Hand-over after my visit to the regional education office

The office buys science sets for its primary schools by public tender. It wants a wooden model excavator arm that pupils build themselves and work by water from hand syringes, to show how liquid carries force. The tender covers 3,000 a year.

**What pupils do with it**
- They dig dry sand from the table straight ahead, at least 250 mm in front of the base. They empty it into a beaker 100 mm high in the same line.
- Boom, stick and bucket each move on their own, through their whole travel in about two seconds.
- It should look and move like the machines pupils see on building sites.
- It carries 20 g of sand in any position without tipping over.
- The arm should stay where it is left when the hand lets go.

**Hands and forces**
- Working push is 10 N on a plunger.
- Pupils will also force a stuck arm. Take 50 N, with nothing bursting or breaking.

**Limits**
- Parked with the arm drawn in, it fits a shelf space 450 mm long, 160 mm wide and 340 mm high.
- It weighs no more than 350 g filled, because teachers carry a class set.
- It is used indoors on a table.

**Building and upkeep**
- Pupils of ten and over assemble it with ordinary classroom tools. Glue is ruled out, since a lesson has no drying time and the sets are taken apart again.
- Schools replace leaking syringes from their own stock. These have the standard slip cone to ISO 80369-7.
- A tube that comes off must be refitted without dismantling the machine.

**Standard**
- Toy safety to EN 71-1. The tender board will ask about sharp points.

---

## What 10 N and 20 g ask for

Sand and beaker stand in one line, so the arm needs three movements in one upright plane and no turntable. Three cases size it:

- **Far reach:** boom low, stick out, 20 g in the bucket. This governs tipping and the boom's push.
- **Normal work:** 10 N on a plunger.
- **Stuck arm:** 50 N on a plunger.

The filled machine weighs about 3 N, so a 10 N push would slide it. The pupil's fingers must hold the control box while the thumb pushes.

## Choices at the start

| Question | Chosen | Alternative, and why it loses |
|---|---|---|
| Syringe | 5 ml, bore 12.4 mm; 50 N gives 50/121 mm² = 4.1 bar | 3 ml, bore about 9 mm: 7.9 bar. 10 ml: no more force, since the pair is equal, but more water on the arm |
| Pairing | equal bores, 1:1 | 3 ml driving 5 ml gains force 1.9 times, but a 40 mm stroke needs 76 mm of plunger |
| Controls | fixed in a box at the rear | loose in the hand: box, syringes and ballast, about 70 g at 184 mm behind the tipping edge, balance 37 g at 350 mm ahead. Without them the arm tips empty |
| Bucket drive | rocker and push link | rod straight to the bucket: simpler and stronger at the ends of travel, but not what pupils see on site |
| Cutting the wood | laser | a 2 mm milling cutter leaves 1 mm radii in the slots, where the tabs have only 0.4 mm corners; punching needs a tool for each of 26 shapes |

## An arm that reaches over the sand

The boom is two legs of 139 and 137 mm with a 41° bend, which makes 259 mm from foot to tip. The stick is 150 mm between its pivots. With the boom lowest and the stick fully out, the bucket pivot is 382 mm ahead of the foot. That is 293 mm ahead of the tracks and 53 mm above the table. The teeth swing at 69 mm, so they still touch the table there.

The boom's syringe stands between the pedestal's cheeks and pushes under the knee. The stick's lies over the boom's outer leg, and the bucket's lies along the front of the stick. The stick syringe's flange is turned so that its 15.5 mm width dips between boom plates 17 mm apart.

| Axis | Travel | Stroke | Torque at 10 N, mean / shortest lever | Load, estimated |
|---|---|---|---|---|
| Boom | 50° | 40 mm | 0.45 / 0.36 N m | 0.31 N m |
| Stick | 78° | 44 mm | 0.32 / 0.16 N m | 0.10 N m |
| Bucket | 108° | 35 mm | 0.18 / 0.06 N m | 0.02 N m |

The boom's shortest lever is 36 mm, at its lowest position. There it needs 0.31/0.036 = 8.6 N. In the other direction suction pulls with at most 0.1 MPa × 121 mm² = 12 N.

## Pivots made of a pin or a square tab

The main joints turn on plain 2 mm steel axles in 2.2 mm holes, with push-on rings at the ends. The boom's plunger pin is the worst. With 50 N over a 9 mm eye and plate centres 20 mm apart, it bends at 194 N mm / 0.785 mm³ = 247 MPa. A 1.5 mm axle would see 585 MPa and could stay bent.

The syringe seats and the push link turn on 3 × 3 mm tabs in 4.5 mm round holes. The tab's diagonal is 4.24 mm, so it turns freely without a pin.

Each nozzle wedges in a 4.3 mm hole, 0.30 mm tight at the shoulder and 0.12 mm at the far face. The tube pushed on behind backs it up; whether the two hold against 12 N of suction is to be tested, and if not, the tube needs a clip.

## Pieces, materials, processes

| Pieces | Material | Process and what it asks |
|---|---|---|
| 41 flat pieces of 26 shapes | 3 mm plywood, bare | laser, holes first; every piece flat |
| 3 working rods | PP | injection moulded; 0.1 mm draft on each rib face, eye hole cored |
| 6 syringes | PP, rubber | bought; three plungers give way to the rods |
| 7 axles | steel C45, nickel plated | bought, 22, 30 and 40 mm |
| 2 ballast rods | steel C45, zinc plated | bought, 5 × 63 mm |
| 10 collars, 2 sleeves | LDPE | bought |
| 3 standoffs, 6 M3 screws, 3 cable ties | PA6 | bought |
| 14 tapping screws, 2.2 mm | zinc-plated steel | bought |
| 3 tubes, 2.5 × 4 mm | soft PVC | bought, cut to 190, 270 and 410 mm |
| 3 slide clamps, slot 1 mm wide | PP | bought, packed with the tubes |

The sheet is gauged to 2.95–3.05 mm and fixed slots are 2.92 mm wide, so they grip without glue by 0.03 to 0.13 mm. Slots are also 0.08 mm shorter than their tabs, which holds whatever the sheet measures. In the base, a tapping screw bites in a 1.5 mm slit in the tab.

The working rod replaces the thumb disc with an eye. On the boom, where the push runs straight along the rod, 50 N puts 50/21.75 mm² = 2.3 MPa in its narrow neck.

## Three water lines

The bucket's tube is the longest. At 2.4 ml/s through 2.5 mm it loses about 1 kPa. Of the 83 kPa that 10 N makes, the boom's load far out leaves 12 kPa, so the tubes allow two seconds a stroke, but piston friction may not.

- **Boom line:** down through the deck, through the cross rib and up into the pedestal.
- **Stick line:** in a free bow beside the boom.
- **Bucket line:** between the boom plates, past the spacers and over the stick's pivot.

Each line is filled with 1 to 1.5 mm of stroke to spare, for the play in the pivots.

A slide clamp rides loose on each tube at the box. Far out, the boom's load puts 8.6/121 mm² = 71 kPa in its line, more than piston friction holds. The clamp's 1 mm slot squeezes the tube's two walls, 2 × 0.75 = 1.5 mm, and so shuts the line.

## Building it, and getting back in

1. Join rib, tracks and their side screws.
2. Fit the boom syringe with its seat and tube, then close the pedestal round it.
3. Push the control syringes through the rear wall and tie their flanges. Add lid, floor, ballast rods and front wall.
4. Stand pedestal and box in the deck, screw them from below, and screw the deck to the tracks.
5. Close the boom plates over spacers, posts and seat. Mount the boom and seat the stick's syringe on it, then mount the stick and seat the bucket's syringe.
6. Build the bucket round its link, hang it, and add rockers and collars.
7. Thread the tubes, slip a slide clamp on each at the box, and fill the lines.

A 44 × 18 mm hatch under the pedestal is there for finger and thumb to refit the boom's tube with the boom lowered. The other nozzles are open to the hand.

## Check against the brief

| Target | Verdict |
|---|---|
| 250 mm ahead of the base | met, 293 mm |
| Beaker 100 mm high | met: boom up and stick in, the bucket's lowest point is at 115 mm; it tips while the stick moves out, which lifts it further |
| Three movements, about 2 s each | 25, 35 and 62°/s make 2.0, 2.2 and 1.7 s, which the tubes allow; not shown for the boom far out until piston friction is measured |
| Looks and moves like a site machine | met: bent boom, stick, linked bucket |
| 20 g in any position | to be tested; without ballast the estimated tipping load is 24 g filled, 20 g in light plywood and 17 g without water, so light plywood would leave no margin; the two steel rods in the box, 19.4 g, add 19.4 × 184/350 = 10.2 g, which makes it 34, 30 and 27 g |
| Stays where left | met with the line's slide clamp shut before the hand lets go; with it open, piston friction doesn't hold the boom far out, and a finger must stay on the plunger |
| 10 N push | to be tested; the load alone asks 8.6 N at worst, which leaves 1.4 N for the friction of two pistons; if they take more, the boom needs a longer lever at its lowest or a lighter arm |
| 50 N on a stuck arm | missed for the stick and bucket syringes; to be tested are the boom's seat and the front wall, each at 29 MPa, and whether the tubes stay on their smooth nozzles at 4.1 bar; what fails needs a wider seat, a doubled wall or clips on the tubes |
| 450 × 160 × 340 mm parked | met, 401 × 142 × 301 mm |
| 350 g filled | to be weighed; 249 g estimated, up to 276 g in dense plywood, plus 28 g of water and tube, about 3 g of clamps, and the cradles |
| Classroom tools, no glue | to be tested: a screwdriver and scissors are enough, but the hand force on the press fits isn't proven, nor their grip after a set is taken apart; the slots' 0.08 mm must be set by both, and each rebuild takes three new cable ties |
| Syringes from school stock | to be tested on the schools' stock: the cone fits, but the barrel must be 14 mm outside and 12.4 mm inside, and on the arm the new piston must fit the rod's head; the office has to say which makes it stocks, and others need their own rear wall and rods |
| Tube refitted without dismantling | met at the five open nozzles; to be tested at the boom's, which is reached through a hatch only 18 mm wide; if fingers don't pass, hatch and pedestal must be wider |
| EN 71-1 | to be tested; teeth ending 0.6 mm wide and a bare 58° corner on the cheeks could prick, so the bucket's teeth end 2 mm wide and the front corners of its cheeks are rounded to 2 mm, at the cost of some bite in the sand |
| 3,000 a year | not shown: 123,000 laser-cut pieces and 9,000 moulded rods; laser hours and the mould's cost have to be worked out |

**The 50 N shortfall.** The barrel's wall takes it: 0.41 × 12.4/(2 × 0.8) = 3.2 MPa. But the stick and bucket syringes sit 18 mm off their seats' pivots, held only by the nozzle and shoulder. If the nozzle took the whole moment, 10 N would put 10 × 18/9.2 mm³ = 20 MPa in its root. It would yield from about 15 N if the machine is held down and the arm forced. Both need a cradle round the barrel to take this moment off the nozzle, at the price of more pieces on the arm; their weight comes off the tipping load, and the seats' 9 mm necks have to be worked out with them. The model below still lacks the cradles, and they must be in it before release.

**A heaped bucket.** At about 75 g it needs a hand on the box. This stays open: the office must say whether that will do, or the bucket must get smaller. The extra ballast for it would be about (75 − 30) × 350/184 = 86 g in light plywood; the same ballast in dense plywood breaks the mass limit, at 276 + 28 + 3 + 86 = 393 g.

design.py (build123d, millimetres) builds the pieces and their assembly, and ends with product, the parts list, where each made piece names the folder of its shop programs. Its other words: bodies: what moves as one, the first standing still; joins: how the copies of a body hold; joints: a tree, each at 0 in the pose drawn; loops: pins that close a linkage; couples: gears, screws, belts and cables; cables: drawn only; order: each copy with the way it comes from, and how far; show: about six seconds of the product at work; in_place: wound, tied or threaded where it sits; carries: the load of its use; yearly: how many are made in a year; spec: the ratings, loads, sizes and flows of such a product; drives: what moves each axis; tools: tool points with their payload. Part 1 of 2:

FILE: design.py
"""Plywood excavator kit worked by water: three hand syringes drive boom, stick and bucket through three tubes."""
from math import acos, asin, atan2, cos, degrees, radians, sin, sqrt, tan

from build123d import *


# Plywood and its joints
T, T_SORT = 3, 0.05         # sheet: sanded, and gauged to this much either way before it is cut
TIGHT = 0.08                # a fixed slot is this much smaller than its tab, both ways; along its length it grips whatever the sheet
SIDE_PLAY = 0.5             # between plates that turn on each other
TAB = 6                     # tabs of the arm and the bucket
TAB_LEAD = 0.4              # lead-in at every tab's corners and at the mouths of slots that cross
PIVOT_HOLE = 4.5            # a square tab, T x T, turns in it
SHAFT_D, SHAFT_HOLE = 2, 2.2
SLIT = 1.5                  # a tapping screw bites in the slit of its tab
SLIT_SPARE = 0.7            # slit beyond the screw's tip
EAR_W, EAR_R = 15, 2        # ears and lugs of boom and stick
SEAM = 0.3                  # between the inner edges of two slats

# Screws and standoffs
SCREW_D, SCREW_L, SHORT_SCREW_L = 2.2, 6.5, 4.5     # ISO 7049 tapping screws
SCREW_HEAD, SCREW_TIP = (4.2, 1.8), (0.4, 1.8)      # diameter and length
POST_SCREW_D, POST_SCREW_L, POST_HOLE = 3, 10, 3.2  # nylon, to ISO 7045 M3, in a fine clearance hole
POST_SCREW_HEAD, POST_SCREW_TIP = (5.6, 2.4), (2.3, 0.4)
POST_AF, POST_THREAD = 5.5, 8                       # M3 nylon standoffs

# Base
TRACK_L, TRACK_H, TRACK_SOLE, TRACK_R = 244, 29, 227, 12
TRACK_GAP = 127
TRACK_HOLE, TRACK_HOLE_X = 3.2, 106
TRACK_TAB, TRACK_TAB_X = 16, 63.5
RIB_TAB = 14
RIB_HOLE, RIB_HOLE_Y, RIB_HOLE_Z = 12, 4, 15        # way of the boom tube
DECK_L, DECK_W, DECK_R = 220, 142, 5
DECK_Z = TRACK_H + T
OPENING_L, OPENING_W, OPENING_R, OPENING_X = 12, 9, 2, 12
HATCH_L, HATCH_W, HATCH_X = 44, 18, -68             # finger and thumb refit the boom's tube through it, with the boom lowered

# Pedestal
PEDESTAL_X, PEDESTAL_L, PEDESTAL_H, PEDESTAL_GAP = -55.5, 90, 20, 24
PEDESTAL_TAB, PEDESTAL_TAB_X = 12, 25.5             # tab width
PEDESTAL_END_X, PEDESTAL_END_W, HOOK_H = 37.5, 40, 10
HALVING = 5                                         # depth of the slots that cross
CORNER_R = 1.5
FOOT_X, FOOT_H, FOOT_EAR_W, FOOT_EAR_H = 23, 26, 20, 33.5      # from the pedestal's middle and the deck
SEAT_X, SEAT_H, SEAT_EAR_W, SEAT_EAR_H = -25.5, 24, 15, 29
PEDESTAL_EAR_R = 3.5
BOOM_SEAT_W = 12

# Control box
BOX_X, BOX_GAP, BOX_W, BOX_H = 70.5, 57, 114, 29.5
LID_Z, BOX_TAB, BOX_TAB_Y = 22.5, 10, 44
CONTROL_PITCH, CONTROL_H = 32.5, 13
WINDOW_L, WINDOW_W = 35, 7.5
BARREL_HOLE = 14.2
BALLAST_D = 5               # two steel rods between the syringes, pressed into both walls, against tipping
# A cable tie straps one wing of each barrel's flange to the rear wall, against the pull on the plunger
TIE_W, TIE_T, TIE_HOLE, TIE_AT, TIE_SPAN = 1.8, 0.8, 2.6, 9, 13
TIE_WINGS = (1, 1, -1)                              # toward +y or -y: away from the wall's screws

# Boom: the lower leg runs from the foot to the knee, the upper leg on to the stick's pivot
BOOM_GAP = 17
LOWER_LEG, UPPER_LEG, BOOM_BEND = 139, 137, 41
BOOM_END_R, KNEE_DEPTH, KNEE_BACK_R, KNEE_FRONT_R = 8.5, 27, 10, 20
BOOM_BACK = 9.5                                     # spacers and posts, from the back edge
LOWER_SPACERS, LOWER_POST = (27, 88), 58
UPPER_SPACERS, UPPER_POST = (17, 88), 53
LUG_AT, LUG_OUT = 116, 14.5                         # pin of the boom's plunger
BOOM_EAR_AT, BOOM_EAR_OUT = 29.5, 14.5              # pivot of the stick syringe's seat
BOOM_EAR_RIM = 4.2
SPACER_H = 12

# Stick: along it from its pivot, and across it toward the boom
STICK_GAP = 10
STICK_L, STICK_TIP_R = 150, 4.7                     # tip radius
LEVER, LEVER_R = (-36.5, -2), 8.5
STICK_INNER = ((-10, 14.5), (139, 9))
STICK_OUTER = ((126, -8), (-22, -11.5))
STICK_BLEND = 15
STICK_EAR, STICK_EAR_RIM = (26, -13.5), 4.8
STICK_SPACERS = ((19.5, -1), (99.5, 1))
STICK_HOLE, STICK_HOLE_AT = 3, (50.5, 0)
ROCKER_AT = (123.5, -1)

# Syringe seats of stick and bucket: the cone and the barrel's flat shoulder share the moment of the reach
PADDLE_REACH, PADDLE_D, PADDLE_NECK, PADDLE_FOOT = 18, 16, 9, 5
NOZZLE_HOLE = 4.3           # the Luer cone wedges in it, 0.3 to 0.12 tight; the standard's shortest (7.5 long, 4.45 at its root) still grips

# Bucket linkage
ROCKER_L, ROCKER_D, ROCKER_W = 23.5, 13, 5
ROCKER_PLAY = 0.2                                   # beside each rocker
CLEVIS_GAP = STICK_GAP + 2 * T                      # the link's cheeks run in line with the rockers' washers
ROCKER_GAP = CLEVIS_GAP + 2 * T + 2 * ROCKER_PLAY
LINK_L = 48
LINK_HEAD, LINK_RIM, LINK_WAIST = 3.5, 2.5, (6.5, 14, 22)   # the link's face
LINK_TAB_OUT = 2.5                                  # its tabs stand out of the rockers, which can't cock off them
# The bucket's rod is pinned between two cheeks on the link's tabs, behind the rockers' bosses
CHEEK_TAB, CHEEK_R, CHEEK_EYE_R = 5, 5, 3.5
CHEEK_PIN = 5                                       # from the rockers' holes back to the pin

# Bucket: from its pivot toward the lip, and toward the mouth
BUCKET_GAP = 40
BUCKET_BACK, BUCKET_HEEL = (9, 9), (9, -14)
BUCKET_CENTRE, BUCKET_R, BUCKET_FRONT_H, BUCKET_SAG = (40, -3), 28, 21, 5.5
BUCKET_POST = (37.5, -19.5)
BUCKET_CORNER_R = 2         # the sides' front corners
FLOOR_START = (12.5, 6.5)
FLOOR = ((20, -90), (24, -35), (20, 7), (20, 51), (33, 90))    # length and direction: back, heel, two slats, lip
LIP_TAB_AT, TEETH, TOOTH_H, TOOTH_TIP = 15, 8, 4, 2        # blunt tips
LINK_PIVOT, BUCKET_EAR_R, BUCKET_EAR_WAIST = (15, -31), 5, (6.5, -16)

# 5 ml syringe, along its axis from the shoulder; nozzle: 6% Luer slip cone, ISO 80369-7
BARREL_D, BORE, BARREL_L, SHOULDER, SHOULDER_D = 14, 12.4, 60, 1.5, 12
NOZZLE_L, NOZZLE_TIP, NOZZLE_ROOT, NOZZLE_BORE = 10, 4, 4.6, 2
FLANGE_L, FLANGE_W, FLANGE_T = 24, 15.5, 1.5
BEAD_D, BEAD_L = 12, 1      # keeps the piston in and guides the ribs
ZERO, ML, TICKS_A_ML = 5, 8.28, 5
TICK_W, TICK_DEPTH, TICK_END, SHORT_TICK, LONG_TICK = 0.4, 0.15, 140, 35, 70    # the last three in degrees round the barrel
PISTON_L, PISTON_CONE, PISTON_SQUEEZE = 6.5, 2, 0.06    # the rubber is drawn as it sits in the bore, not at its free size
PISTON_LIP, PISTON_RAMP, PISTON_WAIST = 1.5, 0.5, 11.4
STEM_D, STEM_L, BARB_D, BARB_L = 4, 4.5, 5.5, 1.5       # snapped into the piston
DISC_D, DISC_T, GUIDE_AT = 11.8, 1, 11                  # one disc backs the piston, a second guides it when the ribs' neck is at the bead
RIB_W, RIB_T, NECK_W = 11.6, 1, 8
RIB_DRAFT, RIB_ROOT_R = 0.1, 0.4                        # ribs and discs thicken toward the axis by this draft on each face
RIB_FROM, RIB_TO, RIB_RAMP = 15, 58, 4
PLUNGER_L, THUMB_D, THUMB_T = 76, 14.5, 1.2
# Working plungers have an eye in place of the thumb disc; from ROD_FLAT on they are no wider than it, to fit between the stick's plates
ROD_PIN, ROD_RIM, ROD_END_R, ROD_FLAT, ROD_RIB_T = 65, 4, 3.5, 50, 1.5
EYE_D, EYE_L, EYE_DRAFT = 5.2, 9, 1

# Tube, and its ends where they are stretched over a nozzle
TUBE_D, TUBE_BORE, WATER_D = 4, 2.5, 1.8
TUBE_END_D, TUBE_END_L, TUBE_GRIP = 5.6, 11.5, 0.08     # drawn as stretched

# Shafts and their keepers: stock model axles, smooth from end to end, and push-on rings
KNUCKLE_SHAFT, SHORT_SHAFT, LONG_SHAFT, SHAFT_CHAMFER = 22, 30, 40, 0.3
COLLAR_D, COLLAR_L = 5.5, 3.5
SLEEVE_D, SLEEVE_L = 5, 6
KEEPER_BORE, KEEPER_LEAD, KEEPER_DRAFT, KEEPER_PLAY = 1.9, 0.3, 1, 0.1

# Pose: directions from +x toward +z, and the water in the three control syringes
BOOM_ANGLE, STICK_ANGLE, BUCKET_ANGLE = 109, -110, -19
CONTROL_FILL = (12.8, 1, 1.5)   # 1 to 1.5 more than each range needs, for the pivots' play; the control piston is still home before the working one reaches the bead
# Strokes of 40, 44 and 35 mm. Each range runs from where its control piston is all but home to about 2 degrees short of the other stop:
# the barrel's flange on the boom, the stick's piston on its barrel's floor, the barrel's flange on the stick
BOOM_RANGE, STICK_RANGE, BUCKET_RANGE = [-36, 14], [0, 78], [0, 108]

UP = (Align.CENTER, Align.MIN)
STANDING = (Align.CENTER, Align.CENTER, Align.MIN)


def polar(length, angle):
    return Vector(length * cos(radians(angle)), length * sin(radians(angle)))


def heading(a, b):
    return degrees(atan2(b.Y - a.Y, b.X - a.X))


def turned(point, angle):
    return Vector(point).rotate(Axis.Z, angle)


def tangent(centre, radius, point, hand):
    """Where the line from a point touches a circle; hand picks the side."""
    centre, point = Vector(centre), Vector(point)
    return centre + polar(radius, heading(centre, point) + hand * degrees(acos(radius / (point - centre).length)))


# The boom's corners and stations, in its plate
KNEE = Vector(LOWER_LEG, 0)
BOOM_TIP = KNEE + polar(UPPER_LEG, BOOM_BEND)
KNEE_FRONT = KNEE + polar(KNEE_DEPTH / 2, 90 + BOOM_BEND / 2)
KNEE_BACK = KNEE - polar(KNEE_DEPTH / 2, 90 + BOOM_BEND / 2)
KNEE_HALF = KNEE_DEPTH / 2 * cos(radians(BOOM_BEND / 2))


def on_lower(along, inside=BOOM_BACK):
    return Vector(along, inside - BOOM_END_R - (KNEE_HALF - BOOM_END_R) * along / LOWER_LEG)


def on_upper(along, inside=BOOM_BACK):
    return KNEE + turned((along, inside - KNEE_HALF + (KNEE_HALF - BOOM_END_R) * along / UPPER_LEG), BOOM_BEND)


BOOM_SPACERS = [(on_lower(s), 90) for s in LOWER_SPACERS] + [(on_upper(s), 90 + BOOM_BEND) for s in UPPER_SPACERS]
BOOM_POSTS = [on_lower(LOWER_POST), on_upper(UPPER_POST)]
LUG = Vector(LUG_AT, LUG_OUT)
BOOM_EAR = KNEE + turned((BOOM_EAR_AT, -BOOM_EAR_OUT), BOOM_BEND)

# The bucket's floor: corners of its middle line, and each slat's tab and direction
FLOOR_CORNERS = [Vector(FLOOR_START)]
for run in FLOOR:
    FLOOR_CORNERS.append(FLOOR_CORNERS[-1] + polar(*run))
SLAT_TABS = [(corner + polar(length / 2, angle), angle) for corner, (length, angle) in zip(FLOOR_CORNERS, FLOOR[:-1])]
SLAT_TABS.append((FLOOR_CORNERS[-2] + polar(LIP_TAB_AT, FLOOR[-1][1]), FLOOR[-1][1]))
MITRES = [T / 2 * tan(radians(after[1] - before[1]) / 2) for before, after in zip(FLOOR, FLOOR[1:])]
EAR_SLAT_SHORT, SLAT_SHORT = MITRES[0] + SEAM / 2, MITRES[2] + SEAM / 2         # a slat's edge stops so far before its corner
CHEEK_AT = (CHEEK_TAB - T) / 2                      # the tab that takes a cheek is flush with the rocker's tab on the pin's side


def slot(length, angle=0):
    """The hole for a fixed tab, lying along X."""
    with BuildSketch() as hole:
        Rectangle(length - TIGHT, T - TIGHT, rotation=angle)
    return hole.sketch


def tabs(span, width, angle=0):
    """A strip along X whose two ends are tabs; laid on a plate's edge, one end stands out."""
    with BuildSketch() as strip:
        Rectangle(span, width, rotation=angle)
        chamfer(strip.vertices(), TAB_LEAD)
    return strip.sketch


def ear(rim, angle):
    """An ear round a pivot at the origin, pointing along +Y; its root reaches into the plate."""
    with BuildSketch() as lug:
        with Locations((0, rim - EAR_W / 2)):
            RectangleRounded(EAR_W, EAR_W, EAR_R)
    return lug.sketch.rotate(Axis.Z, angle)


def make_track():
    centre = Vector(TRACK_L / 2 - TRACK_R, TRACK_H - TRACK_R)
    toe = tangent(centre, TRACK_R, (TRACK_SOLE / 2, 0), 1)
    with BuildPart() as track:
        with BuildSketch():
            with BuildLine():
                Polyline((0, TRACK_H), (0, 0), (TRACK_SOLE / 2, 0), toe)
                ThreePointArc(toe, (TRACK_L / 2, centre.Y), (centre.X, TRACK_H))
                Line((centre.X, TRACK_H), (0, TRACK_H))
            make_face()
            with Locations((TRACK_TAB_X, TRACK_H)):
                add(tabs(2 * T, TRACK_TAB, 90))
            with Locations((TRACK_TAB_X, DECK_Z)):
                Rectangle(SLIT, 2 * (SCREW_L + SLIT_SPARE), mode=Mode.SUBTRACT)
            with Locations((TRACK_HOLE_X, TRACK_H / 2)):
                Circle(TRACK_HOLE / 2, mode=Mode.SUBTRACT)
            mirror(about=Plane.YZ)
            with Locations((0, TRACK_H / 2)):
                add(slot(RIB_TAB, 90), mode=Mode.SUBTRACT)
        extrude(amount=T)
    return track.part


def make_cross_rib():
    with BuildPart() as rib:
        with BuildSketch():
            Rectangle(TRACK_GAP, TRACK_H, align=UP)
            with Locations((0, TRACK_H / 2)):
                add(tabs(TRACK_GAP + 2 * T, RIB_TAB))
                with GridLocations(TRACK_GAP + 2 * T, 0, 2, 1):
                    Rectangle(2 * (SCREW_L + SLIT_SPARE), SLIT, mode=Mode.SUBTRACT)
            with Locations((0, TRACK_H)):
                add(tabs(2 * T, RIB_TAB, 90))
            with Locations((0, RIB_HOLE_Z)):
                SlotCenterToCenter(2 * RIB_HOLE_Y, RIB_HOLE, mode=Mode.SUBTRACT)
        extrude(amount=T)
    return rib.part


TRACK_TABS = [(x * TRACK_TAB_X, y * (TRACK_GAP + T) / 2) for y in (-1, 1) for x in (-1, 1)]
PEDESTAL_TABS = [(PEDESTAL_X + x * PEDESTAL_TAB_X, y * (PEDESTAL_GAP + T) / 2) for y in (-1, 1) for x in (-1, 1)]
WALL_TABS = [(BOX_X + x * (BOX_GAP + T) / 2, y * BOX_TAB_Y) for x in (-1, 1) for y in (-1, 1)]


def make_deck():
    with BuildPart() as deck:
        with BuildSketch():
            RectangleRounded(DECK_L, DECK_W, DECK_R)
            with Locations(TRACK_TABS):
                add(slot(TRACK_TAB), mode=Mode.SUBTRACT)
            with Locations(PEDESTAL_TABS):
                add(slot(PEDESTAL_TAB), mode=Mode.SUBTRACT)
            with Locations(WALL_TABS):
                add(slot(BOX_TAB, 90), mode=Mode.SUBTRACT)
            add(slot(RIB_TAB, 90), mode=Mode.SUBTRACT)
            with Locations((OPENING_X, 0)):
                RectangleRounded(OPENING_L, OPENING_W, OPENING_R, mode=Mode.SUBTRACT)
            with Locations((HATCH_X, 0)):
                RectangleRounded(HATCH_L, HATCH_W, OPENING_R, mode=Mode.SUBTRACT)
        extrude(amount=T)
    return deck.part


def make_pedestal_cheek():
    with BuildPart() as cheek:
        with BuildSketch() as outline:
            Rectangle(PEDESTAL_L, PEDESTAL_H, align=UP)
            fillet(outline.vertices().group_by(Axis.Y)[-1], CORNER_R)
            for x, width, height in ((SEAT_X, SEAT_EAR_W, SEAT_EAR_H), (FOOT_X, FOOT_EAR_W, FOOT_EAR_H)):
                with Locations((x, 0)):
                    RectangleRounded(width, height, PEDESTAL_EAR_R, align=UP)
            with GridLocations(2 * PEDESTAL_TAB_X, 0, 2, 1):
                add(tabs(2 * T, PEDESTAL_TAB, 90))
                with Locations((0, -T)):
                    Rectangle(SLIT, SHORT_SCREW_L + SLIT_SPARE, align=UP, mode=Mode.SUBTRACT)
            with Locations([(x * PEDESTAL_END_X, PEDESTAL_H - HALVING) for x in (-1, 1)]):
                Rectangle(T - TIGHT, HALVING, align=UP, mode=Mode.SUBTRACT)
            mouths = outline.vertices().filter_by_position(Axis.Y, PEDESTAL_H - TAB_LEAD, PEDESTAL_H + TAB_LEAD)
            chamfer([corner for corner in mouths if abs(abs(corner.X) - PEDESTAL_END_X) < T / 2], TAB_LEAD)
            with Locations((SEAT_X, SEAT_H)):
                Circle(PIVOT_HOLE / 2, mode=Mode.SUBTRACT)
            with Locations((FOOT_X, FOOT_H)):
                Circle(SHAFT_HOLE / 2, mode=Mode.SUBTRACT)
        extrude(amount=T)
    return cheek.part


def make_pedestal_end():
    with BuildPart() as end:
        with BuildSketch() as outline:
            with Locations((0, PEDESTAL_H - HOOK_H)):
                Rectangle(PEDESTAL_END_W, HOOK_H, align=UP)
            fillet(outline.vertices().group_by(Axis.Y)[-1], CORNER_R)
            Rectangle(PEDESTAL_GAP + TIGHT, PEDESTAL_H, align=UP)
            with GridLocations(PEDESTAL_GAP + T, 0, 2, 1):
                Rectangle(T - TIGHT, PEDESTAL_H - HALVING, align=UP, mode=Mode.SUBTRACT)
            foot, hooks = outline.vertices().group_by(Axis.Y)[:2]
            chamfer(foot + hooks, TAB_LEAD)
        extrude(amount=T)
    return end.part


def make_boom_seat():
    with BuildPart() as seat:
        with BuildSketch():
            Rectangle(PEDESTAL_GAP - 2 * SIDE_PLAY, BOOM_SEAT_W)
            add(tabs(PEDESTAL_GAP + 2 * T, T))
            Circle(NOZZLE_HOLE / 2, mode=Mode.SUBTRACT)
        extrude(amount=T)
    return seat.part


def box_wall(hole, tie_holes=()):
    with BuildPart() as wall:
        with BuildSketch() as outline:
            Rectangle(BOX_W, BOX_H, align=UP)
            fillet(outline.vertices().group_by(Axis.Y)[-1], CORNER_R)
            with GridLocations(2 * BOX_TAB_Y, 0, 2, 1):
                add(tabs(2 * T, BOX_TAB, 90))
                with Locations((0, -T)):
                    Rectangle(SLIT, SCREW_L + SLIT_SPARE, align=UP, mode=Mode.SUBTRACT)
                with Locations((0, LID_Z + T / 2)):
                    add(slot(BOX_TAB), mode=Mode.SUBTRACT)
            with GridLocations(2 * CONTROL_PITCH, 0, 2, 1):
                Rectangle(BOX_TAB - TIGHT, T, align=UP, mode=Mode.SUBTRACT)     # the deck closes these notches under the floor's tabs
            with Locations((0, CONTROL_H)):
                with GridLocations(CONTROL_PITCH, 0, 3, 1):
                    Circle(hole / 2, mode=Mode.SUBTRACT)
                with GridLocations(CONTROL_PITCH, 0, 2, 1):
                    Circle((BALLAST_D - TIGHT) / 2, mode=Mode.SUBTRACT)
            for point in tie_holes:
                with Locations(point):
                    Circle(TIE_HOLE / 2, mode=Mode.SUBTRACT)
        extrude(amount=T)
    return wall.part


def make_front_wall():
    return box_wall(NOZZLE_HOLE)


def make_rear_wall():
    wings = [k * CONTROL_PITCH + wing * TIE_AT for k, wing in zip((-1, 0, 1), TIE_WINGS)]
    return box_wall(BARREL_HOLE, [(-y, CONTROL_H + side * TIE_SPAN / 2) for y in wings for side in (-1, 1)])


def box_panel(tab_y):
    """A level plate between the two walls, with a window at each syringe."""
    with BuildPart() as panel:
        with BuildSketch():
            Rectangle(BOX_GAP, BOX_W)
            with GridLocations(0, 2 * tab_y, 1, 2):
                add(tabs(BOX_GAP + 2 * T, BOX_TAB))
            with GridLocations(0, CONTROL_PITCH, 1, 3):
                Rectangle(WINDOW_L, WINDOW_W, mode=Mode.SUBTRACT)
        extrude(amount=T)
    return panel.part


def make_lid():
    return box_panel(BOX_TAB_Y)


def make_box_floor():
    return box_panel(CONTROL_PITCH)


def make_boom_plate():
    foot_back, foot_front = tangent((0, 0), BOOM_END_R, KNEE_BACK, -1), tangent((0, 0), BOOM_END_R, KNEE_FRONT, 1)
    tip_back, tip_front = tangent(BOOM_TIP, BOOM_END_R, KNEE_BACK, 1), tangent(BOOM_TIP, BOOM_END_R, KNEE_FRONT, -1)
    with BuildPart() as plate:
        with BuildSketch():
            with BuildLine():
                FilletPolyline(foot_back, KNEE_BACK, tip_back, radius=KNEE_BACK_R)
                ThreePointArc(tip_back, BOOM_TIP + polar(BOOM_END_R, BOOM_BEND), tip_front)
                FilletPolyline(tip_front, KNEE_FRONT, foot_front, radius=KNEE_FRONT_R)
                ThreePointArc(foot_front, (-BOOM_END_R, 0), foot_back)
            make_face()
            with Locations(LUG):
                add(ear(BOOM_EAR_RIM, 0))
            with Locations(BOOM_EAR):
                add(ear(BOOM_EAR_RIM, 180 + BOOM_BEND))
                Circle(PIVOT_HOLE / 2, mode=Mode.SUBTRACT)
            with Locations((0, 0), LUG, BOOM_TIP):
                Circle(SHAFT_HOLE / 2, mode=Mode.SUBTRACT)
            with Locations(BOOM_POSTS):
                Circle(POST_HOLE / 2, mode=Mode.SUBTRACT)
            for point, angle in BOOM_SPACERS:
                with Locations(point):
                    add(slot(TAB, angle), mode=Mode.SUBTRACT)
        extrude(amount=T)
    return plate.part


def tabbed(gap, height):
    """A plate that stands between two sides, with one tab into each."""
    with BuildSketch() as plate:
        Rectangle(gap, height)
        add(tabs(gap + 2 * T, TAB))
    return plate.sketch


def make_boom_spacer():
    with BuildPart() as spacer:
        extrude(tabbed(BOOM_GAP, SPACER_H), amount=T)
    return spacer.part


def make_stick_spacer():
    with BuildPart() as spacer:
        extrude(tabbed(STICK_GAP, SPACER_H), amount=T)
    return spacer.part


def paddle(gap):
    """A syringe seat that rocks on its two tabs."""
    with BuildPart() as seat:
        with BuildSketch():
            Rectangle(gap - 2 * SIDE_PLAY, PADDLE_FOOT)
            add(tabs(gap + 2 * T, T))
            Rectangle(PADDLE_NECK, PADDLE_REACH, align=UP)
            with Locations((0, PADDLE_REACH)):
                Circle(PADDLE_D / 2)
                Circle(NOZZLE_HOLE / 2, mode=Mode.SUBTRACT)
        extrude(amount=T)
    return seat.part


def make_stick_seat():
    return paddle(BOOM_GAP)


def make_bucket_seat():
    return paddle(STICK_GAP)


def make_stick_plate():
    tip = (STICK_L, 0)
    top_inner, tip_inner = tangent(LEVER, LEVER_R, STICK_INNER[0], 1), tangent(tip, STICK_TIP_R, STICK_INNER[1], -1)
    tip_outer, top_outer = tangent(tip, STICK_TIP_R, STICK_OUTER[0], 1), tangent(LEVER, LEVER_R, STICK_OUTER[1], -1)
    with BuildPart() as plate:
        with BuildSketch():
            with BuildLine():
                FilletPolyline(top_inner, *STICK_INNER, tip_inner, radius=STICK_BLEND)
                ThreePointArc(tip_inner, (STICK_L + STICK_TIP_R, 0), tip_outer)
                FilletPolyline(tip_outer, *STICK_OUTER, top_outer, radius=STICK_BLEND)
                ThreePointArc(top_outer, Vector(LEVER) - Vector(LEVER_R, 0), top_inner)
            make_face()
            with Locations(STICK_EAR):
                add(ear(STICK_EAR_RIM, 180))
                Circle(PIVOT_HOLE / 2, mode=Mode.SUBTRACT)
            with Locations(LEVER, (0, 0), ROCKER_AT, tip):
                Circle(SHAFT_HOLE / 2, mode=Mode.SUBTRACT)
            with Locations(STICK_HOLE_AT):
                Circle(STICK_HOLE / 2, mode=Mode.SUBTRACT)
            with Locations(*STICK_SPACERS):
                add(slot(TAB, 90), mode=Mode.SUBTRACT)
        extrude(amount=T, dir=(0, 0, 1))
    return plate.part


def make_rocker():
    with BuildPart() as rocker:
        with BuildSketch():
            Rectangle(ROCKER_L, ROCKER_W, align=(Align.MIN, Align.CENTER))
            with Locations((0, 0), (ROCKER_L, 0)):
                Circle(ROCKER_D / 2)
            Circle(SHAFT_HOLE / 2, mode=Mode.SUBTRACT)
            with Locations((ROCKER_L, 0)):
                Circle(PIVOT_HOLE / 2, mode=Mode.SUBTRACT)
        extrude(amount=T)
    return rocker.part


def make_rocker_washer():
    with BuildPart() as washer:
        with BuildSketch():
            Circle(ROCKER_D / 2)
            Circle(SHAFT_HOLE / 2, mode=Mode.SUBTRACT)
        extrude(amount=T)
    return washer.part


def make_push_link():
    wide, narrow = CLEVIS_GAP / 2 + T, CLEVIS_GAP / 2
    shoulder, hip, waist = LINK_WAIST
    with BuildPart() as link:
        with BuildSketch():
            Polygon((0, -LINK_HEAD), (narrow, -LINK_HEAD), (narrow, shoulder), (wide, shoulder), (wide, hip), (narrow, waist),
                    (narrow, LINK_L + LINK_RIM), (0, LINK_L + LINK_RIM), align=None)
            mirror(about=Plane.YZ)
            with Locations((0, CHEEK_AT)):
                add(tabs(2 * wide, CHEEK_TAB))
            add(tabs(ROCKER_GAP + 2 * (T + LINK_TAB_OUT), T))
            with Locations((0, LINK_L)):
                add(tabs(BOOM_GAP + 2 * T, T))
            with Locations((0, -CHEEK_PIN)):        # keeps the rod's eye in the middle
                RectangleRounded(EYE_L + 2 * SIDE_PLAY, 2 * (ROD_RIM + SIDE_PLAY), CORNER_R, mode=Mode.SUBTRACT)
        extrude(amount=T)
    return link.part


def make_link_cheek():
    """Pressed on the root of a link's tab, where the rocker shuts it in; X runs along the link from the rocker's hole."""
    lean = degrees(asin((CHEEK_R - CHEEK_EYE_R) / (CHEEK_AT + CHEEK_PIN)))
    hub, eye = Vector(CHEEK_AT, 0), Vector(-CHEEK_PIN, 0)
    with BuildPart() as cheek:
        with BuildSketch():
            with BuildLine():
                hub_rim = CenterArc(hub, CHEEK_R, -90 - lean, 180 + 2 * lean)
                eye_rim = CenterArc(eye, CHEEK_EYE_R, 90 + lean, 180 - 2 * lean)
                Line(hub_rim @ 1, eye_rim @ 0)
                Line(eye_rim @ 1, hub_rim @ 0)
            make_face()
            with Locations(hub):
                add(slot(CHEEK_TAB), mode=Mode.SUBTRACT)
            with Locations(eye):
                Circle(SHAFT_HOLE / 2, mode=Mode.SUBTRACT)
        extrude(amount=T)
    return cheek.part


def make_bucket_side():
    front = BUCKET_CENTRE[0] + BUCKET_R
    back, lip = Vector(BUCKET_BACK), Vector(front, BUCKET_FRONT_H)
    belly = tangent(BUCKET_CENTRE, BUCKET_R, BUCKET_HEEL, 1)
    with BuildPart() as side:
        with BuildSketch():
            with BuildLine():
                Polyline(back, BUCKET_HEEL, belly)
                ThreePointArc(belly, Vector(BUCKET_CENTRE) - Vector(0, BUCKET_R), (front, BUCKET_CENTRE[1]))
                Line((front, BUCKET_CENTRE[1]), lip)
                SagittaArc(lip, back, BUCKET_SAG)
            make_face()
            for point, angle in SLAT_TABS:
                with Locations(point):
                    add(slot(TAB, angle), mode=Mode.SUBTRACT)
            with Locations(BUCKET_POST):
                Circle(POST_HOLE / 2, mode=Mode.SUBTRACT)
        extrude(amount=T)
        fillet(side.edges().filter_by(Axis.Z).group_by(Axis.Y)[-1], BUCKET_CORNER_R)
    return side.part


def ear_slat(length):
    """A slat that takes a tab of each bucket ear."""
    with BuildPart() as slat:
        with BuildSketch():
            add(tabbed(BUCKET_GAP, length - 2 * EAR_SLAT_SHORT))
            with GridLocations(BOOM_GAP + T, 0, 2, 1):
                add(slot(TAB, 90), mode=Mode.SUBTRACT)
        extrude(amount=T)
    return slat.part


def make_bucket_back():
    return ear_slat(FLOOR[0][0])


def make_bucket_heel():
    return ear_slat(FLOOR[1][0])


def make_bucket_slat():
    with BuildPart() as slat:
        extrude(tabbed(BUCKET_GAP, FLOOR[2][0] - 2 * SLAT_SHORT), amount=T)
    return slat.part


def make_bucket_lip():
    tips, pitch = FLOOR[-1][0] - LIP_TAB_AT, BUCKET_GAP / TEETH
    with BuildPart() as lip:
        with BuildSketch():
            with Locations((0, SLAT_SHORT - LIP_TAB_AT)):
                Rectangle(BUCKET_GAP, FLOOR[-1][0] - SLAT_SHORT - TOOTH_H, align=UP)
            add(tabs(BUCKET_GAP + 2 * T, TAB))
            with Locations((0, tips - TOOTH_H)):
                with GridLocations(pitch, 0, TEETH, 1):
                    Polygon((-pitch / 2, 0), (pitch / 2, 0), (TOOTH_TIP / 2, TOOTH_H), (-TOOTH_TIP / 2, TOOTH_H), align=None)
        extrude(amount=T)
    return lip.part


def make_bucket_ear():
    (back_tab, back), (heel_tab, heel) = SLAT_TABS[:2]
    top = FLOOR_CORNERS[0] + turned((EAR_SLAT_SHORT, -T / 2), back)
    crook = FLOOR_CORNERS[1] + turned((MITRES[0], -T / 2), back)
    toe = heel_tab + turned((TAB, -T / 2), heel)
    pivot_top, pivot_side = tangent((0, 0), BUCKET_EAR_R, top, 1), tangent((0, 0), BUCKET_EAR_R, BUCKET_EAR_WAIST, -1)
    link_side, link_toe = tangent(LINK_PIVOT, BUCKET_EAR_R, BUCKET_EAR_WAIST, 1), tangent(LINK_PIVOT, BUCKET_EAR_R, toe, -1)
    with BuildPart() as lug:
        with BuildSketch():
            with BuildLine():
                Polyline(link_toe, toe, crook, top, pivot_top)
                ThreePointArc(pivot_top, (-BUCKET_EAR_R, 0), pivot_side)
                Polyline(pivot_side, BUCKET_EAR_WAIST, link_side)
                ThreePointArc(link_side, Vector(LINK_PIVOT) - Vector(0, BUCKET_EAR_R), link_toe)
            make_face()
            for point, angle in SLAT_TABS[:2]:
                with Locations(point + polar(T / 2, angle - 90)):
                    add(tabs(2 * T, TAB, angle + 90))
            Circle(SHAFT_HOLE / 2, mode=Mode.SUBTRACT)
            with Locations(LINK_PIVOT):
                Circle(PIVOT_HOLE / 2, mode=Mode.SUBTRACT)
        extrude(amount=T)
    return lug.part


def shaft(length, diameter=SHAFT_D):
    with BuildPart() as pin:
        Cylinder(diameter / 2, length)
        chamfer(pin.edges().filter_by(GeomType.CIRCLE), SHAFT_CHAMFER)
    return pin.part


def make_knuckle_shaft():
    return shaft(KNUCKLE_SHAFT)


def make_short_shaft():
    return shaft(SHORT_SHAFT)


def make_long_shaft():
    return shaft(LONG_SHAFT)


def make_ballast_rod():
    return shaft(BOX_GAP + 2 * T, BALLAST_D)


def keeper(diameter, length):
    """A ring that is pushed onto a shaft's end; z = 0 faces the plywood."""
    bore, top = KEEPER_BORE / 2, diameter / 2 - length * tan(radians(KEEPER_DRAFT))
    with BuildPart() as ring:
        with BuildSketch(Plane.XZ) as section:
            Polygon((bore + KEEPER_LEAD, 0), (diameter / 2, 0), (top, length), (bore, length), (bore, KEEPER_LEAD), align=None)
            fillet(section.vertices().group_by(Axis.Y)[-1].sort_by(Axis.X)[-1], KEEPER_LEAD)
        revolve(axis=Axis.Z)
    return ring.part


def make_collar():
    return keeper(COLLAR_D, COLLAR_L)


def make_sleeve():
    return keeper(SLEEVE_D, SLEEVE_L)


def make_barrel():
    mouth = BARREL_L + FLANGE_T
    with BuildPart() as barrel:
        with BuildSketch(Plane.XZ):
            Polygon((NOZZLE_BORE / 2, -NOZZLE_L), (NOZZLE_TIP / 2, -NOZZLE_L), (NOZZLE_ROOT / 2, 0), (SHOULDER_D / 2, 0),
                    (BARREL_D / 2, SHOULDER), (BARREL_D / 2, mouth), (BEAD_D / 2, mouth), (BEAD_D / 2, mouth - BEAD_L),
                    (BORE / 2, mouth - BEAD_L), (BORE / 2, ZERO), (NOZZLE_BORE / 2, ZERO - PISTON_CONE), align=None)
        revolve(axis=Axis.Z)
        with BuildSketch(Plane.XY.offset(BARREL_L)):
            Ellipse(FLANGE_L / 2, FLANGE_W / 2)
            Circle(BORE / 2, mode=Mode.SUBTRACT)
        extrude(amount=FLANGE_T)
        ticks = []
        for k in range(5 * TICKS_A_ML + 1):
            arc = SHORT_TICK if k % TICKS_A_ML else LONG_TICK
            with BuildSketch(Plane.XZ.rotated((0, 0, TICK_END - arc)), mode=Mode.PRIVATE) as tick:
                with Locations((BARREL_D / 2, ZERO + k * ML / TICKS_A_ML)):
                    Rectangle(2 * TICK_DEPTH, TICK_W)
            ticks.append(revolve(tick.sketch, Axis.Z, arc, mode=Mode.PRIVATE))
        add(ticks, mode=Mode.SUBTRACT)
    return barrel.part


# The head of a plunger or rod and the piston's socket for it, from the axis to the piston's back
HEAD_AT = PISTON_L - STEM_L
HEAD = [(0, HEAD_AT), (STEM_D / 2, HEAD_AT), (BARB_D / 2, HEAD_AT + BARB_L / 2), (BARB_D / 2, HEAD_AT + BARB_L), (STEM_D / 2, HEAD_AT + BARB_L), (STEM_D / 2, PISTON_L)]


def make_piston():
    lip, waist = (BORE + PISTON_SQUEEZE) / 2, PISTON_WAIST / 2
    with BuildPart() as piston:
        with BuildSketch(Plane.XZ):
            Polygon((0, -PISTON_CONE), (NOZZLE_BORE / 2, -PISTON_CONE), (lip, 0), (lip, PISTON_LIP), (waist, PISTON_LIP + PISTON_RAMP),
                    (waist, PISTON_L - PISTON_LIP - PISTON_RAMP), (lip, PISTON_L - PISTON_LIP), (lip, PISTON_L), *reversed(HEAD), align=None)
        revolve(axis=Axis.Z)
    return piston.part


def stem(length, rib_t, end_r=0):
    """The plunger's four ribs, two discs and barbed head; z = 0 is the piston's front lip."""
    rib, neck, start, guide = RIB_W / 2, NECK_W / 2, PISTON_L + DISC_T / 2, GUIDE_AT + DISC_T / 2
    edge, root = rib_t / 2, rib_t / 2 + RIB_DRAFT
    with BuildPart() as plunger:
        with BuildSketch(Plane.XZ) as outline:
            Polygon((0, start), (rib, start), (rib, guide), (neck, guide), (neck, RIB_FROM), (rib, RIB_FROM + RIB_RAMP),
                    (rib, RIB_TO), (neck, RIB_TO + RIB_RAMP), (neck, length), (0, length), align=None)
            if end_r:
                fillet(outline.vertices().group_by(Axis.Y)[-1].sort_by(Axis.X)[-1], end_r)
        revolve(axis=Axis.Z)
        with BuildSketch() as cross:
            Polygon(*[turned(corner, angle) for angle in range(0, 360, 90) for corner in ((BORE / 2, -edge), (BORE / 2, edge), (root, root))], align=None)
            fillet(cross.vertices().sort_by_distance((0, 0, 0))[:4], RIB_ROOT_R)
        extrude(amount=length + 1, mode=Mode.INTERSECT)
        with BuildSketch(Plane.XZ):
            Polygon(*HEAD, (0, PISTON_L), align=None)
            with Locations((0, PISTON_L), (0, GUIDE_AT)):
                Polygon((0, 0), (STEM_D / 2, 0), (DISC_D / 2, RIB_DRAFT), (DISC_D / 2, RIB_DRAFT + DISC_T), (0, 2 * RIB_DRAFT + DISC_T), align=None)
        revolve(axis=Axis.Z)
    return plunger.part


def make_plunger():
    with BuildPart() as plunger:
        add(stem(PLUNGER_L - THUMB_T, RIB_T))
        with Locations((0, 0, PLUNGER_L - THUMB_T)):
            Cylinder(THUMB_D / 2, THUMB_T, align=STANDING)
        fillet(plunger.edges().group_by(Axis.Z)[-1], THUMB_T / 3)
    return plunger.part


def make_rod():
    with BuildPart() as rod:
        add(stem(ROD_PIN + ROD_RIM, ROD_RIB_T, ROD_END_R))
        with BuildSketch(Plane.XZ):
            Polygon((BORE / 2, ROD_FLAT - RIB_RAMP), (BORE / 2, ROD_PIN), (EYE_L / 2, ROD_PIN), (EYE_L / 2, ROD_FLAT), align=None)
            mirror(about=Plane.YZ)
        extrude(amount=ROD_RIB_T, both=True, mode=Mode.SUBTRACT)
        with BuildSketch(Plane.YZ) as eye:
            with Locations((0, ROD_PIN)):
                Circle(EYE_D / 2)
        for way in (-1, 1):
            extrude(eye.sketch, amount=way * EYE_L / 2, taper=EYE_DRAFT)
        with Locations(Plane.YZ.shift_origin((0, 0, ROD_PIN))):
            Hole(SHAFT_HOLE / 2)
    return rod.part


def make_tube_end():
    """Pushed on until it meets the seat or wall, so that it also keeps the nozzle in; in the barrel's coordinates."""
    root = NOZZLE_ROOT - (NOZZLE_ROOT - NOZZLE_TIP) * T / NOZZLE_L
    with BuildPart() as cuff:
        with BuildSketch(Plane.XZ):
            Polygon((TUBE_BORE / 2, -TUBE_END_L), (TUBE_D / 2, -TUBE_END_L), ((TUBE_END_D - root + NOZZLE_TIP) / 2, -NOZZLE_L), (TUBE_END_D / 2, -T),
                    ((root - TUBE_GRIP) / 2, -T), ((NOZZLE_TIP - TUBE_GRIP) / 2, -NOZZLE_L), align=None)
        revolve(axis=Axis.Z)
    return cuff.part


def make_tie():
    """Over a wing of the flange, through two holes of the rear wall, and closed inside the box; in the barrel's coordinates."""
    inner, outer = BARREL_L - T, BARREL_L + FLANGE_T
    with BuildPart() as tie:
        with BuildSketch(Plane.YZ.offset(TIE_AT)):
            with Locations((0, (inner + outer) / 2)):
                RectangleRounded(TIE_SPAN + TIE_T, outer - inner + 2 * TIE_T, TIE_T)
                Rectangle(TIE_SPAN - TIE_T, outer - inner, mode=Mode.SUBTRACT)
        extrude(amount=TIE_W / 2, both=True)
        with Locations((TIE_AT, 0, inner - 3 * TIE_T)):
            Box(2 * TIE_W, 2 * TIE_W, 3 * TIE_T, align=STANDING)
    return tie.part


def post(length):
    with BuildPart() as standoff:
        with BuildSketch():
            RegularPolygon(POST_AF / 2, 6, major_radius=False)
        extrude(amount=length / 2, both=True)
        with Locations((0, 0, -length / 2), (0, 0, length / 2)):
            Cylinder(POST_SCREW_D / 2, 2 * POST_THREAD, mode=Mode.SUBTRACT)
    return standoff.part


def make_boom_post():
    return post(BOOM_GAP)


def make_bucket_post():
    return post(BUCKET_GAP)


def pan_screw(diameter, length, head, tip):
    (head_d, head_h), (tip_d, tip_l) = head, tip
    with BuildPart() as screw:
        with BuildSketch(Plane.XZ) as section:
            Polygon((0, -length), (tip_d / 2, -length), (diameter / 2, tip_l - length), (diameter / 2, 0),
                    (head_d / 2, 0), (head_d / 2, head_h), (0, head_h), align=None)
            fillet(section.vertices().group_by(Axis.Y)[-1].sort_by(Axis.X)[-1], head_h / 2)
        revolve(axis=Axis.Z)
        with BuildSketch(Plane.XY.offset(head_h)):
            Rectangle(head_d / 2, head_d / 8)
            Rectangle(head_d / 8, head_d / 2)
        extrude(amount=-head_h / 2, mode=Mode.SUBTRACT)
    return screw.part


def make_base_screw():
    return pan_screw(SCREW_D, SCREW_L, SCREW_HEAD, SCREW_TIP)


def make_pedestal_screw():
    return pan_screw(SCREW_D, SHORT_SCREW_L, SCREW_HEAD, SCREW_TIP)


def make_post_screw():
    return pan_screw(POST_SCREW_D, POST_SCREW_L, POST_SCREW_HEAD, POST_SCREW_TIP)


# The pivots in the side view (x, z)
FOOT = Vector(PEDESTAL_X + FOOT_X, DECK_Z + FOOT_H)
ELBOW = FOOT + turned(BOOM_TIP, BOOM_ANGLE)
WRIST = ELBOW + polar(STICK_L, STICK_ANGLE)
ROCKER_PIVOT = ELBOW + turned(ROCKER_AT, STICK_ANGLE)
LINK_END = WRIST + turned(LINK_PIVOT, BUCKET_ANGLE)
SPAN = (LINK_END - ROCKER_PIVOT).length
ROCKER_ANGLE = heading(ROCKER_PIVOT, LINK_END) - degrees(acos((SPAN ** 2 + ROCKER_L ** 2 - LINK_L ** 2) / (2 * SPAN * ROCKER_L)))
KNUCKLE = ROCKER_PIVOT + polar(ROCKER_L, ROCKER_ANGLE)
LINK_ANGLE = heading(KNUCKLE, LINK_END)
LIP_TIP = WRIST + turned(FLOOR_CORNERS[-1], BUCKET_ANGLE)


def frame(point, angle=0):
    """A side plate's place in the arm's middle plane: X along the angle, Z toward the viewer."""
    return Pos(point.X, 0, point.Y) * Rot(90, 0, 0) * Rot(0, 0, angle)


def sides(place, gap):
    """The near and the far one of two plates that stand a gap apart."""
    return [place * Pos(0, 0, gap / 2), place * Pos(0, 0, -gap / 2 - T)]


def ends(place, width):
    """The near and the far one of two screws or collars, each facing outward."""
    return [place * Pos(0, 0, width / 2), place * Rot(180, 0, 0) * Pos(0, 0, width / 2)]


def across(place, point, angle):
    """A plate that lies across the machine: Y along the angle, its middle plane through the point."""
    return place * Location(Plane(Vector(point), x_dir=(0, 0, 1), z_dir=polar(1, angle + 90))) * Pos(0, 0, -T / 2)


def xyz(point, y=0):
    return [point.X, y, point.Y]

class Ram:
    """A working syringe whose seat rocks about a pivot and whose rod reaches a pin; reach: from the pivot to the barrel's axis."""

    def __init__(self, pivot, pin, reach, spin):
        span = (pin - pivot).length
        self.pivot, self.pin = pivot, pin
        self.angle = heading(pivot, pin) + degrees(asin(reach / span))
        self.axis = xyz(polar(1, self.angle))
        self.seat = across(frame(pivot), (0, 0), self.angle - 90)
        shoulder = self.seat * Pos(0, reach, T)
        self.barrel = shoulder * Rot(0, 0, spin)
        self.fill = sqrt(span ** 2 - reach ** 2) - T / 2 - ROD_PIN - ZERO
        self.rod = shoulder * Pos(0, 0, ZERO + self.fill)


GROUND, BOOM, STICK, BUCKET = frame(Vector()), frame(FOOT, BOOM_ANGLE), frame(ELBOW, STICK_ANGLE), frame(WRIST, BUCKET_ANGLE)
ROCKER, LINK = frame(ROCKER_PIVOT, ROCKER_ANGLE), across(frame(KNUCKLE), (0, 0), LINK_ANGLE)
RAMS = {
    "boom": Ram(Vector(PEDESTAL_X + SEAT_X, DECK_Z + SEAT_H), FOOT + turned(LUG, BOOM_ANGLE), 0, 0),
    "stick": Ram(FOOT + turned(BOOM_EAR, BOOM_ANGLE), ELBOW + turned(LEVER, STICK_ANGLE), PADDLE_REACH, 90),
    "bucket": Ram(ELBOW + turned(STICK_EAR, STICK_ANGLE), KNUCKLE - polar(CHEEK_PIN, LINK_ANGLE), PADDLE_REACH, -55),
}
CONTROLS = [Location(Plane((BOX_X - BOX_GAP / 2, k * CONTROL_PITCH, DECK_Z + CONTROL_H), x_dir=(0, 1, 0), z_dir=(1, 0, 0))) for k in (-1, 0, 1)]
PLUNGERS = [place * Pos(0, 0, ZERO + fill) for place, fill in zip(CONTROLS, CONTROL_FILL)]
BARRELS = [ram.barrel for ram in RAMS.values()] + CONTROLS
BOOM_W, STICK_W, BUCKET_W, PEDESTAL_W, ROCKER_WIDTH = (gap + 2 * T for gap in (BOOM_GAP, STICK_GAP, BUCKET_GAP, PEDESTAL_GAP, ROCKER_GAP))
SHORT_SHAFTS = [(RAMS["boom"].pin, BOOM_W), (ELBOW, BOOM_W), (RAMS["stick"].pin, STICK_W), (WRIST, BOOM_W)]

if __name__ == "__main__":
    track, cheek, pedestal_end = make_track(), make_pedestal_cheek(), make_pedestal_end()
    boom_plate, boom_spacer, boom_post = make_boom_plate(), make_boom_spacer(), make_boom_post()
    stick_plate, stick_spacer = make_stick_plate(), make_stick_spacer()
    rocker, washer, link_cheek, tie = make_rocker(), make_rocker_washer(), make_link_cheek(), make_tie()
    bucket_side, bucket_slat, bucket_ear = make_bucket_side(), make_bucket_slat(), make_bucket_ear()
    short_shaft, long_shaft, collar, sleeve = make_short_shaft(), make_long_shaft(), make_collar(), make_sleeve()
    barrel, piston, plunger, rod, tube_end = make_barrel(), make_piston(), make_plunger(), make_rod(), make_tube_end()
    base_screw, pedestal_screw, post_screw = make_base_screw(), make_pedestal_screw(), make_post_screw()
    ballast_rod = make_ballast_rod()
    assembly = Compound(children=[
        Pos(0, 0, TRACK_H) * make_deck(),  # Deck-1
        *[place * track for place in sides(GROUND, TRACK_GAP)],  # Track
        across(GROUND, (0, 0), 90) * make_cross_rib(),  # Cross rib-1
        *[place * base_screw for place in ends(GROUND * Pos(0, TRACK_H / 2), TRACK_GAP + 2 * T)],  # Base screw
        *[Pos(x, y, DECK_Z) * base_screw for x, y in TRACK_TABS],  # Base screw
        *[Pos(x, y, TRACK_H) * Rot(180, 0, 0) * base_screw for x, y in WALL_TABS],  # Base screw
        *[place * cheek for place in sides(GROUND * Pos(PEDESTAL_X, DECK_Z), PEDESTAL_GAP)],  # Pedestal cheek
        *[across(GROUND, (PEDESTAL_X + x * PEDESTAL_END_X, DECK_Z), 90) * pedestal_end for x in (-1, 1)],  # Pedestal end
        *[Pos(x, y, TRACK_H) * Rot(180, 0, 0) * pedestal_screw for x, y in PEDESTAL_TABS],  # Pedestal screw
        across(GROUND, (BOX_X - (BOX_GAP + T) / 2, DECK_Z), 90) * make_front_wall(),  # Front wall-1
        across(GROUND, (BOX_X + (BOX_GAP + T) / 2, DECK_Z), 90) * make_rear_wall(),  # Rear wall-1
        Pos(BOX_X, 0, DECK_Z + LID_Z) * make_lid(),  # Lid-1
        Pos(BOX_X, 0, DECK_Z) * make_box_floor(),  # Box floor-1
        *[Pos(BOX_X, y * CONTROL_PITCH / 2, DECK_Z + CONTROL_H) * Rot(0, 90, 0) * ballast_rod for y in (-1, 1)],  # Ballast rod
        *[place * boom_plate for place in sides(BOOM, BOOM_GAP)],  # Boom plate
        *[across(BOOM, *station) * boom_spacer for station in BOOM_SPACERS],  # Boom spacer
        *[BOOM * Pos(point) * boom_post for point in BOOM_POSTS],  # Boom post
        *[place * post_screw for point in BOOM_POSTS for place in ends(BOOM * Pos(point), BOOM_W)],  # Post screw
        *[place * stick_plate for place in sides(STICK, STICK_GAP)],  # Stick plate
        *[across(STICK, point, 90) * stick_spacer for point in STICK_SPACERS],  # Stick spacer
        *[place * washer for place in sides(ROCKER, STICK_W + ROCKER_PLAY)],  # Rocker washer
        *[place * rocker for place in sides(ROCKER, ROCKER_GAP)],  # Rocker
        LINK * make_push_link(),  # Push link-1
        *[place * link_cheek for place in sides(frame(KNUCKLE, LINK_ANGLE), CLEVIS_GAP)],  # Link cheek
        frame(RAMS["bucket"].pin) * make_knuckle_shaft(),  # Knuckle shaft-1
        *[place * bucket_ear for place in sides(BUCKET, BOOM_GAP)],  # Bucket ear
        *[place * bucket_side for place in sides(BUCKET, BUCKET_GAP)],  # Bucket side
        across(BUCKET, *SLAT_TABS[0]) * make_bucket_back(),  # Bucket back-1
        across(BUCKET, *SLAT_TABS[1]) * make_bucket_heel(),  # Bucket heel-1
        *[across(BUCKET, *station) * bucket_slat for station in SLAT_TABS[2:4]],  # Bucket slat
        across(BUCKET, *SLAT_TABS[4]) * make_bucket_lip(),  # Bucket lip-1
        BUCKET * Pos(BUCKET_POST) * make_bucket_post(),  # Bucket post-1
        *[place * post_screw for place in ends(BUCKET * Pos(BUCKET_POST), BUCKET_W)],  # Post screw
        *[frame(point) * long_shaft for point in (FOOT, ROCKER_PIVOT)],  # Long shaft
        *[frame(point) * short_shaft for point, width in SHORT_SHAFTS],  # Short shaft
        *[place * sleeve for place in ends(frame(FOOT), PEDESTAL_W + 2 * KEEPER_PLAY)],  # Sleeve
        *[place * collar for point, width in SHORT_SHAFTS for place in ends(frame(point), width + 2 * KEEPER_PLAY)],  # Collar
        *[place * collar for place in ends(ROCKER, ROCKER_WIDTH + 2 * KEEPER_PLAY)],  # Collar
        RAMS["boom"].seat * make_boom_seat(),  # Boom seat-1
        RAMS["stick"].seat * make_stick_seat(),  # Stick seat-1
        RAMS["bucket"].seat * make_bucket_seat(),  # Bucket seat-1
        *[place * barrel for place in BARRELS],  # Barrel
        *[place * tube_end for place in BARRELS],  # Tube end
        *[place * Rot(0, 0, 90 * (1 - wing)) * tie for place, wing in zip(CONTROLS, TIE_WINGS)],  # Tie
        *[ram.rod * piston for ram in RAMS.values()],  # Piston
        *[ram.rod * rod for ram in RAMS.values()],  # Rod
        *[place * piston for place in PLUNGERS],  # Piston
        *[place * plunger for place in PLUNGERS],  # Plunger
    ])


def copies(name, *numbers):
    return [f"{name}-{n}" for n in numbers]


def plywood(*names):
    return {name: {"folder": name.lower().replace(" ", "_"), "material": "plywood", "finish": "plywood"} for name in names}


def standoff(length):
    return {"bought": f"nylon hex standoff M3 x {length}, female both ends", "material": "PA6", "finish": "white plastic", "grams": round(0.026 * length, 1),
            "threads": [{"male": False, "d": POST_SCREW_D, "pitch": 0.5, "from": [0, 0, s * length / 2], "to": [0, 0, s * (length / 2 - POST_THREAD)]} for s in (-1, 1)]}


def axle(length):
    return {"bought": f"model axle {SHAFT_D} x {length}, plain, nickel plated", "material": "steel C45", "finish": "nickel", "grams": round(0.0247 * length, 2)}


def pressed(firsts, seconds):
    return [[a, b, "press"] for a in firsts for b in seconds]


def hinge(name, on, moves, point, **more):
    return {"name": name, "type": "hinge", "on": on, "moves": moves, "at": xyz(point), "axis": [0, 1, 0], **more}


def put(names, way, travel=20):
    return {"put": [names] if isinstance(names, str) else names, "from": list(way), "travel": travel}


def cylinder(n, name):
    """The steps that snap a rod into the piston of a working syringe."""
    return [put([f"Barrel-{n}", f"Piston-{n}"], ABOVE), put(f"Rod-{n}", RAMS[name].axis, BARREL_L)]


def on(place, point, y=0):
    return (place * Pos(*tuple(point)[:2], -y)).position


def along(place, z):
    return list((place * Pos(0, 0, z)).position)


def through_circle(a, b, c):
    """The direction at b of the arc through three points."""
    return ((b - a) / (b - a).length ** 2 + (c - b) / (c - b).length ** 2).normalized()


def tube(control, name):
    """The way of a tube, from a control syringe's nozzle to a working syringe's."""
    stops = [("base", along(CONTROLS[control], -TUBE_END_L)), *TUBE_WAYS[name], (f"{name} barrel", along(RAMS[name].barrel, -TUBE_END_L))]
    points = [Vector(point) for body, point in stops]
    ways = [AHEAD, *(through_circle(*three) for three in zip(points, points[1:], points[2:])), RAMS[name].axis]
    return [[body, list(point), list(way)] for (body, _), point, way in zip(stops, points, ways)]


def water(control, name):
    """The water in that tube, from piston to piston."""
    return [[f"{name} plunger", along(PLUNGERS[control], -PISTON_CONE), list(AHEAD)], *tube(control, name),
            [f"{name} rod", along(RAMS[name].rod, -PISTON_CONE), RAMS[name].axis]]


NEAR, FAR, ABOVE, BELOW, BEHIND, AHEAD = (0, -1, 0), (0, 1, 0), (0, 0, 1), (0, 0, -1), (1, 0, 0), (-1, 0, 0)
SYRINGE = f"syringe 5 ml, Luer slip with a {NOZZLE_L} mm nozzle, as a hydraulic cylinder"
RATED_PUSH, THUMB, SUCTION = 10, 50, 12         # N on a plunger: in work, at most, and what suction can pull
STALL_BAR = 4.1                                 # the thumb's pressure in a stalled line
RATINGS = (("boom", 0.45, 25), ("stick", 0.32, 35), ("bucket", 0.18, 62))       # N m and degrees a second
NOZZLE_WAYS = {name: [-v for v in ram.axis] for name, ram in RAMS.items()}
SLATS = ["Bucket back-1", "Bucket heel-1", *copies("Bucket slat", 1, 2), "Bucket lip-1"]
OVER_SPACER, UNDER_SPACER = (BOOM_BACK + side * (SPACER_H / 2 + TUBE_D / 2 + SIDE_PLAY) for side in (-1, 1))
TUBE_WAYS = {
    # down through the deck, through the rib and up into the pedestal
    "boom": [("base", (18, -27, 46)), ("base", (OPENING_X, -13, 42)), ("base", (OPENING_X, 0, DECK_Z - T / 2)), ("base", (0, RIB_HOLE_Y + 3, RIB_HOLE_Z)),
             ("base", (-30, 3, 11)), ("base", (-58, 0, 11)), ("base", (-76, 0, 23))],
    # in a free bow up the near side of the boom
    "stick": [("base", (9, -7, 45)), ("base", (-12, -22, 52)), ("base", (-31, -28, 65)), ("boom", (-47, -27, 107)), ("boom", (-44, -16, 160)),
              ("boom", (-55, -5, 205))],
    # in a bow that the lowered boom takes up, into the boom's back, woven past its spacers and over the stick's pivot
    "bucket": [("base", (13, 39, 45)), ("base", (-9, 47, 52)), ("base", (-27, 35, 80)), ("boom", (-37, 6, 112)),
               ("boom", on(BOOM, on_lower(LOWER_SPACERS[1], OVER_SPACER))),
               ("boom", on(BOOM, on_lower(LUG_AT))), *[("boom", on(BOOM, on_upper(s, UNDER_SPACER))) for s in UPPER_SPACERS],
               *[("stick", on(STICK, point)) for point in ((-4, 0), (2.5, -20), (5.3, -26), (10.7, -31))]],
}

product = {
    "name": "Plywood hydraulic excavator",
    "yearly": 3000,
    "pieces": {
        **plywood("Deck", "Track", "Cross rib", "Pedestal cheek", "Pedestal end", "Front wall", "Rear wall", "Lid", "Box floor", "Boom seat", "Boom plate", "Boom spacer",
                  "Stick seat", "Stick plate", "Stick spacer", "Bucket seat", "Rocker", "Rocker washer", "Push link", "Link cheek",
                  "Bucket ear", "Bucket side", "Bucket back", "Bucket heel", "Bucket slat", "Bucket lip"),
        "Rod": {"folder": "rod", "material": "PP", "finish": "#f0f0f2 plastic"},
        "Knuckle shaft": axle(KNUCKLE_SHAFT),
        "Short shaft": axle(SHORT_SHAFT),
        "Long shaft": axle(LONG_SHAFT),
        "Ballast rod": {"bought": f"steel rod {BALLAST_D} x {BOX_GAP + 2 * T}, plain, zinc plated", "material": "steel C45", "finish": "zinc steel", "grams": 9.7},
        "Collar": {"bought": f"push-on keeper for {SHAFT_D} mm axles, {COLLAR_D} x {COLLAR_L}", "material": "LDPE", "finish": "white plastic", "grams": 0.07},
        "Sleeve": {"bought": f"push-on sleeve for {SHAFT_D} mm axles, {SLEEVE_D} x {SLEEVE_L}", "material": "LDPE", "finish": "#c8201e plastic", "grams": 0.09},
        "Base screw": {"bought": f"TAPPING {SCREW_D}x{SCREW_L}", "finish": "zinc steel"},
        "Pedestal screw": {"bought": f"TAPPING {SCREW_D}x{SHORT_SCREW_L}", "finish": "zinc steel"},
        "Post screw": {"bought": f"nylon pan head screw M{POST_SCREW_D} x {POST_SCREW_L}, cross recess", "material": "PA6", "finish": "black plastic", "grams": 0.13,
                       "threads": [{"male": True, "d": POST_SCREW_D, "pitch": 0.5, "from": [0, 0, 0], "to": [0, 0, -POST_SCREW_L]}]},
        "Boom post": standoff(BOOM_GAP),
        "Bucket post": standoff(BUCKET_GAP),
        "Tie": {"bought": "cable tie 1.8 x 60, tail cut off", "material": "PA6", "finish": "white plastic", "grams": 0.1},
        "Barrel": {"bought": SYRINGE, "material": "PP", "finish": "clear", "grams": 2.2},
        "Piston": {"bought": SYRINGE, "material": "rubber", "finish": "black rubber", "grams": 0.8},
        "Plunger": {"bought": SYRINGE, "material": "PP", "finish": "#f0f0f2 plastic", "grams": 1.6},
        "Tube end": {"bought": "soft PVC tube 2.5 x 4, its end on a nozzle", "material": "PVC", "finish": "clear", "grams": 0.1},
    },
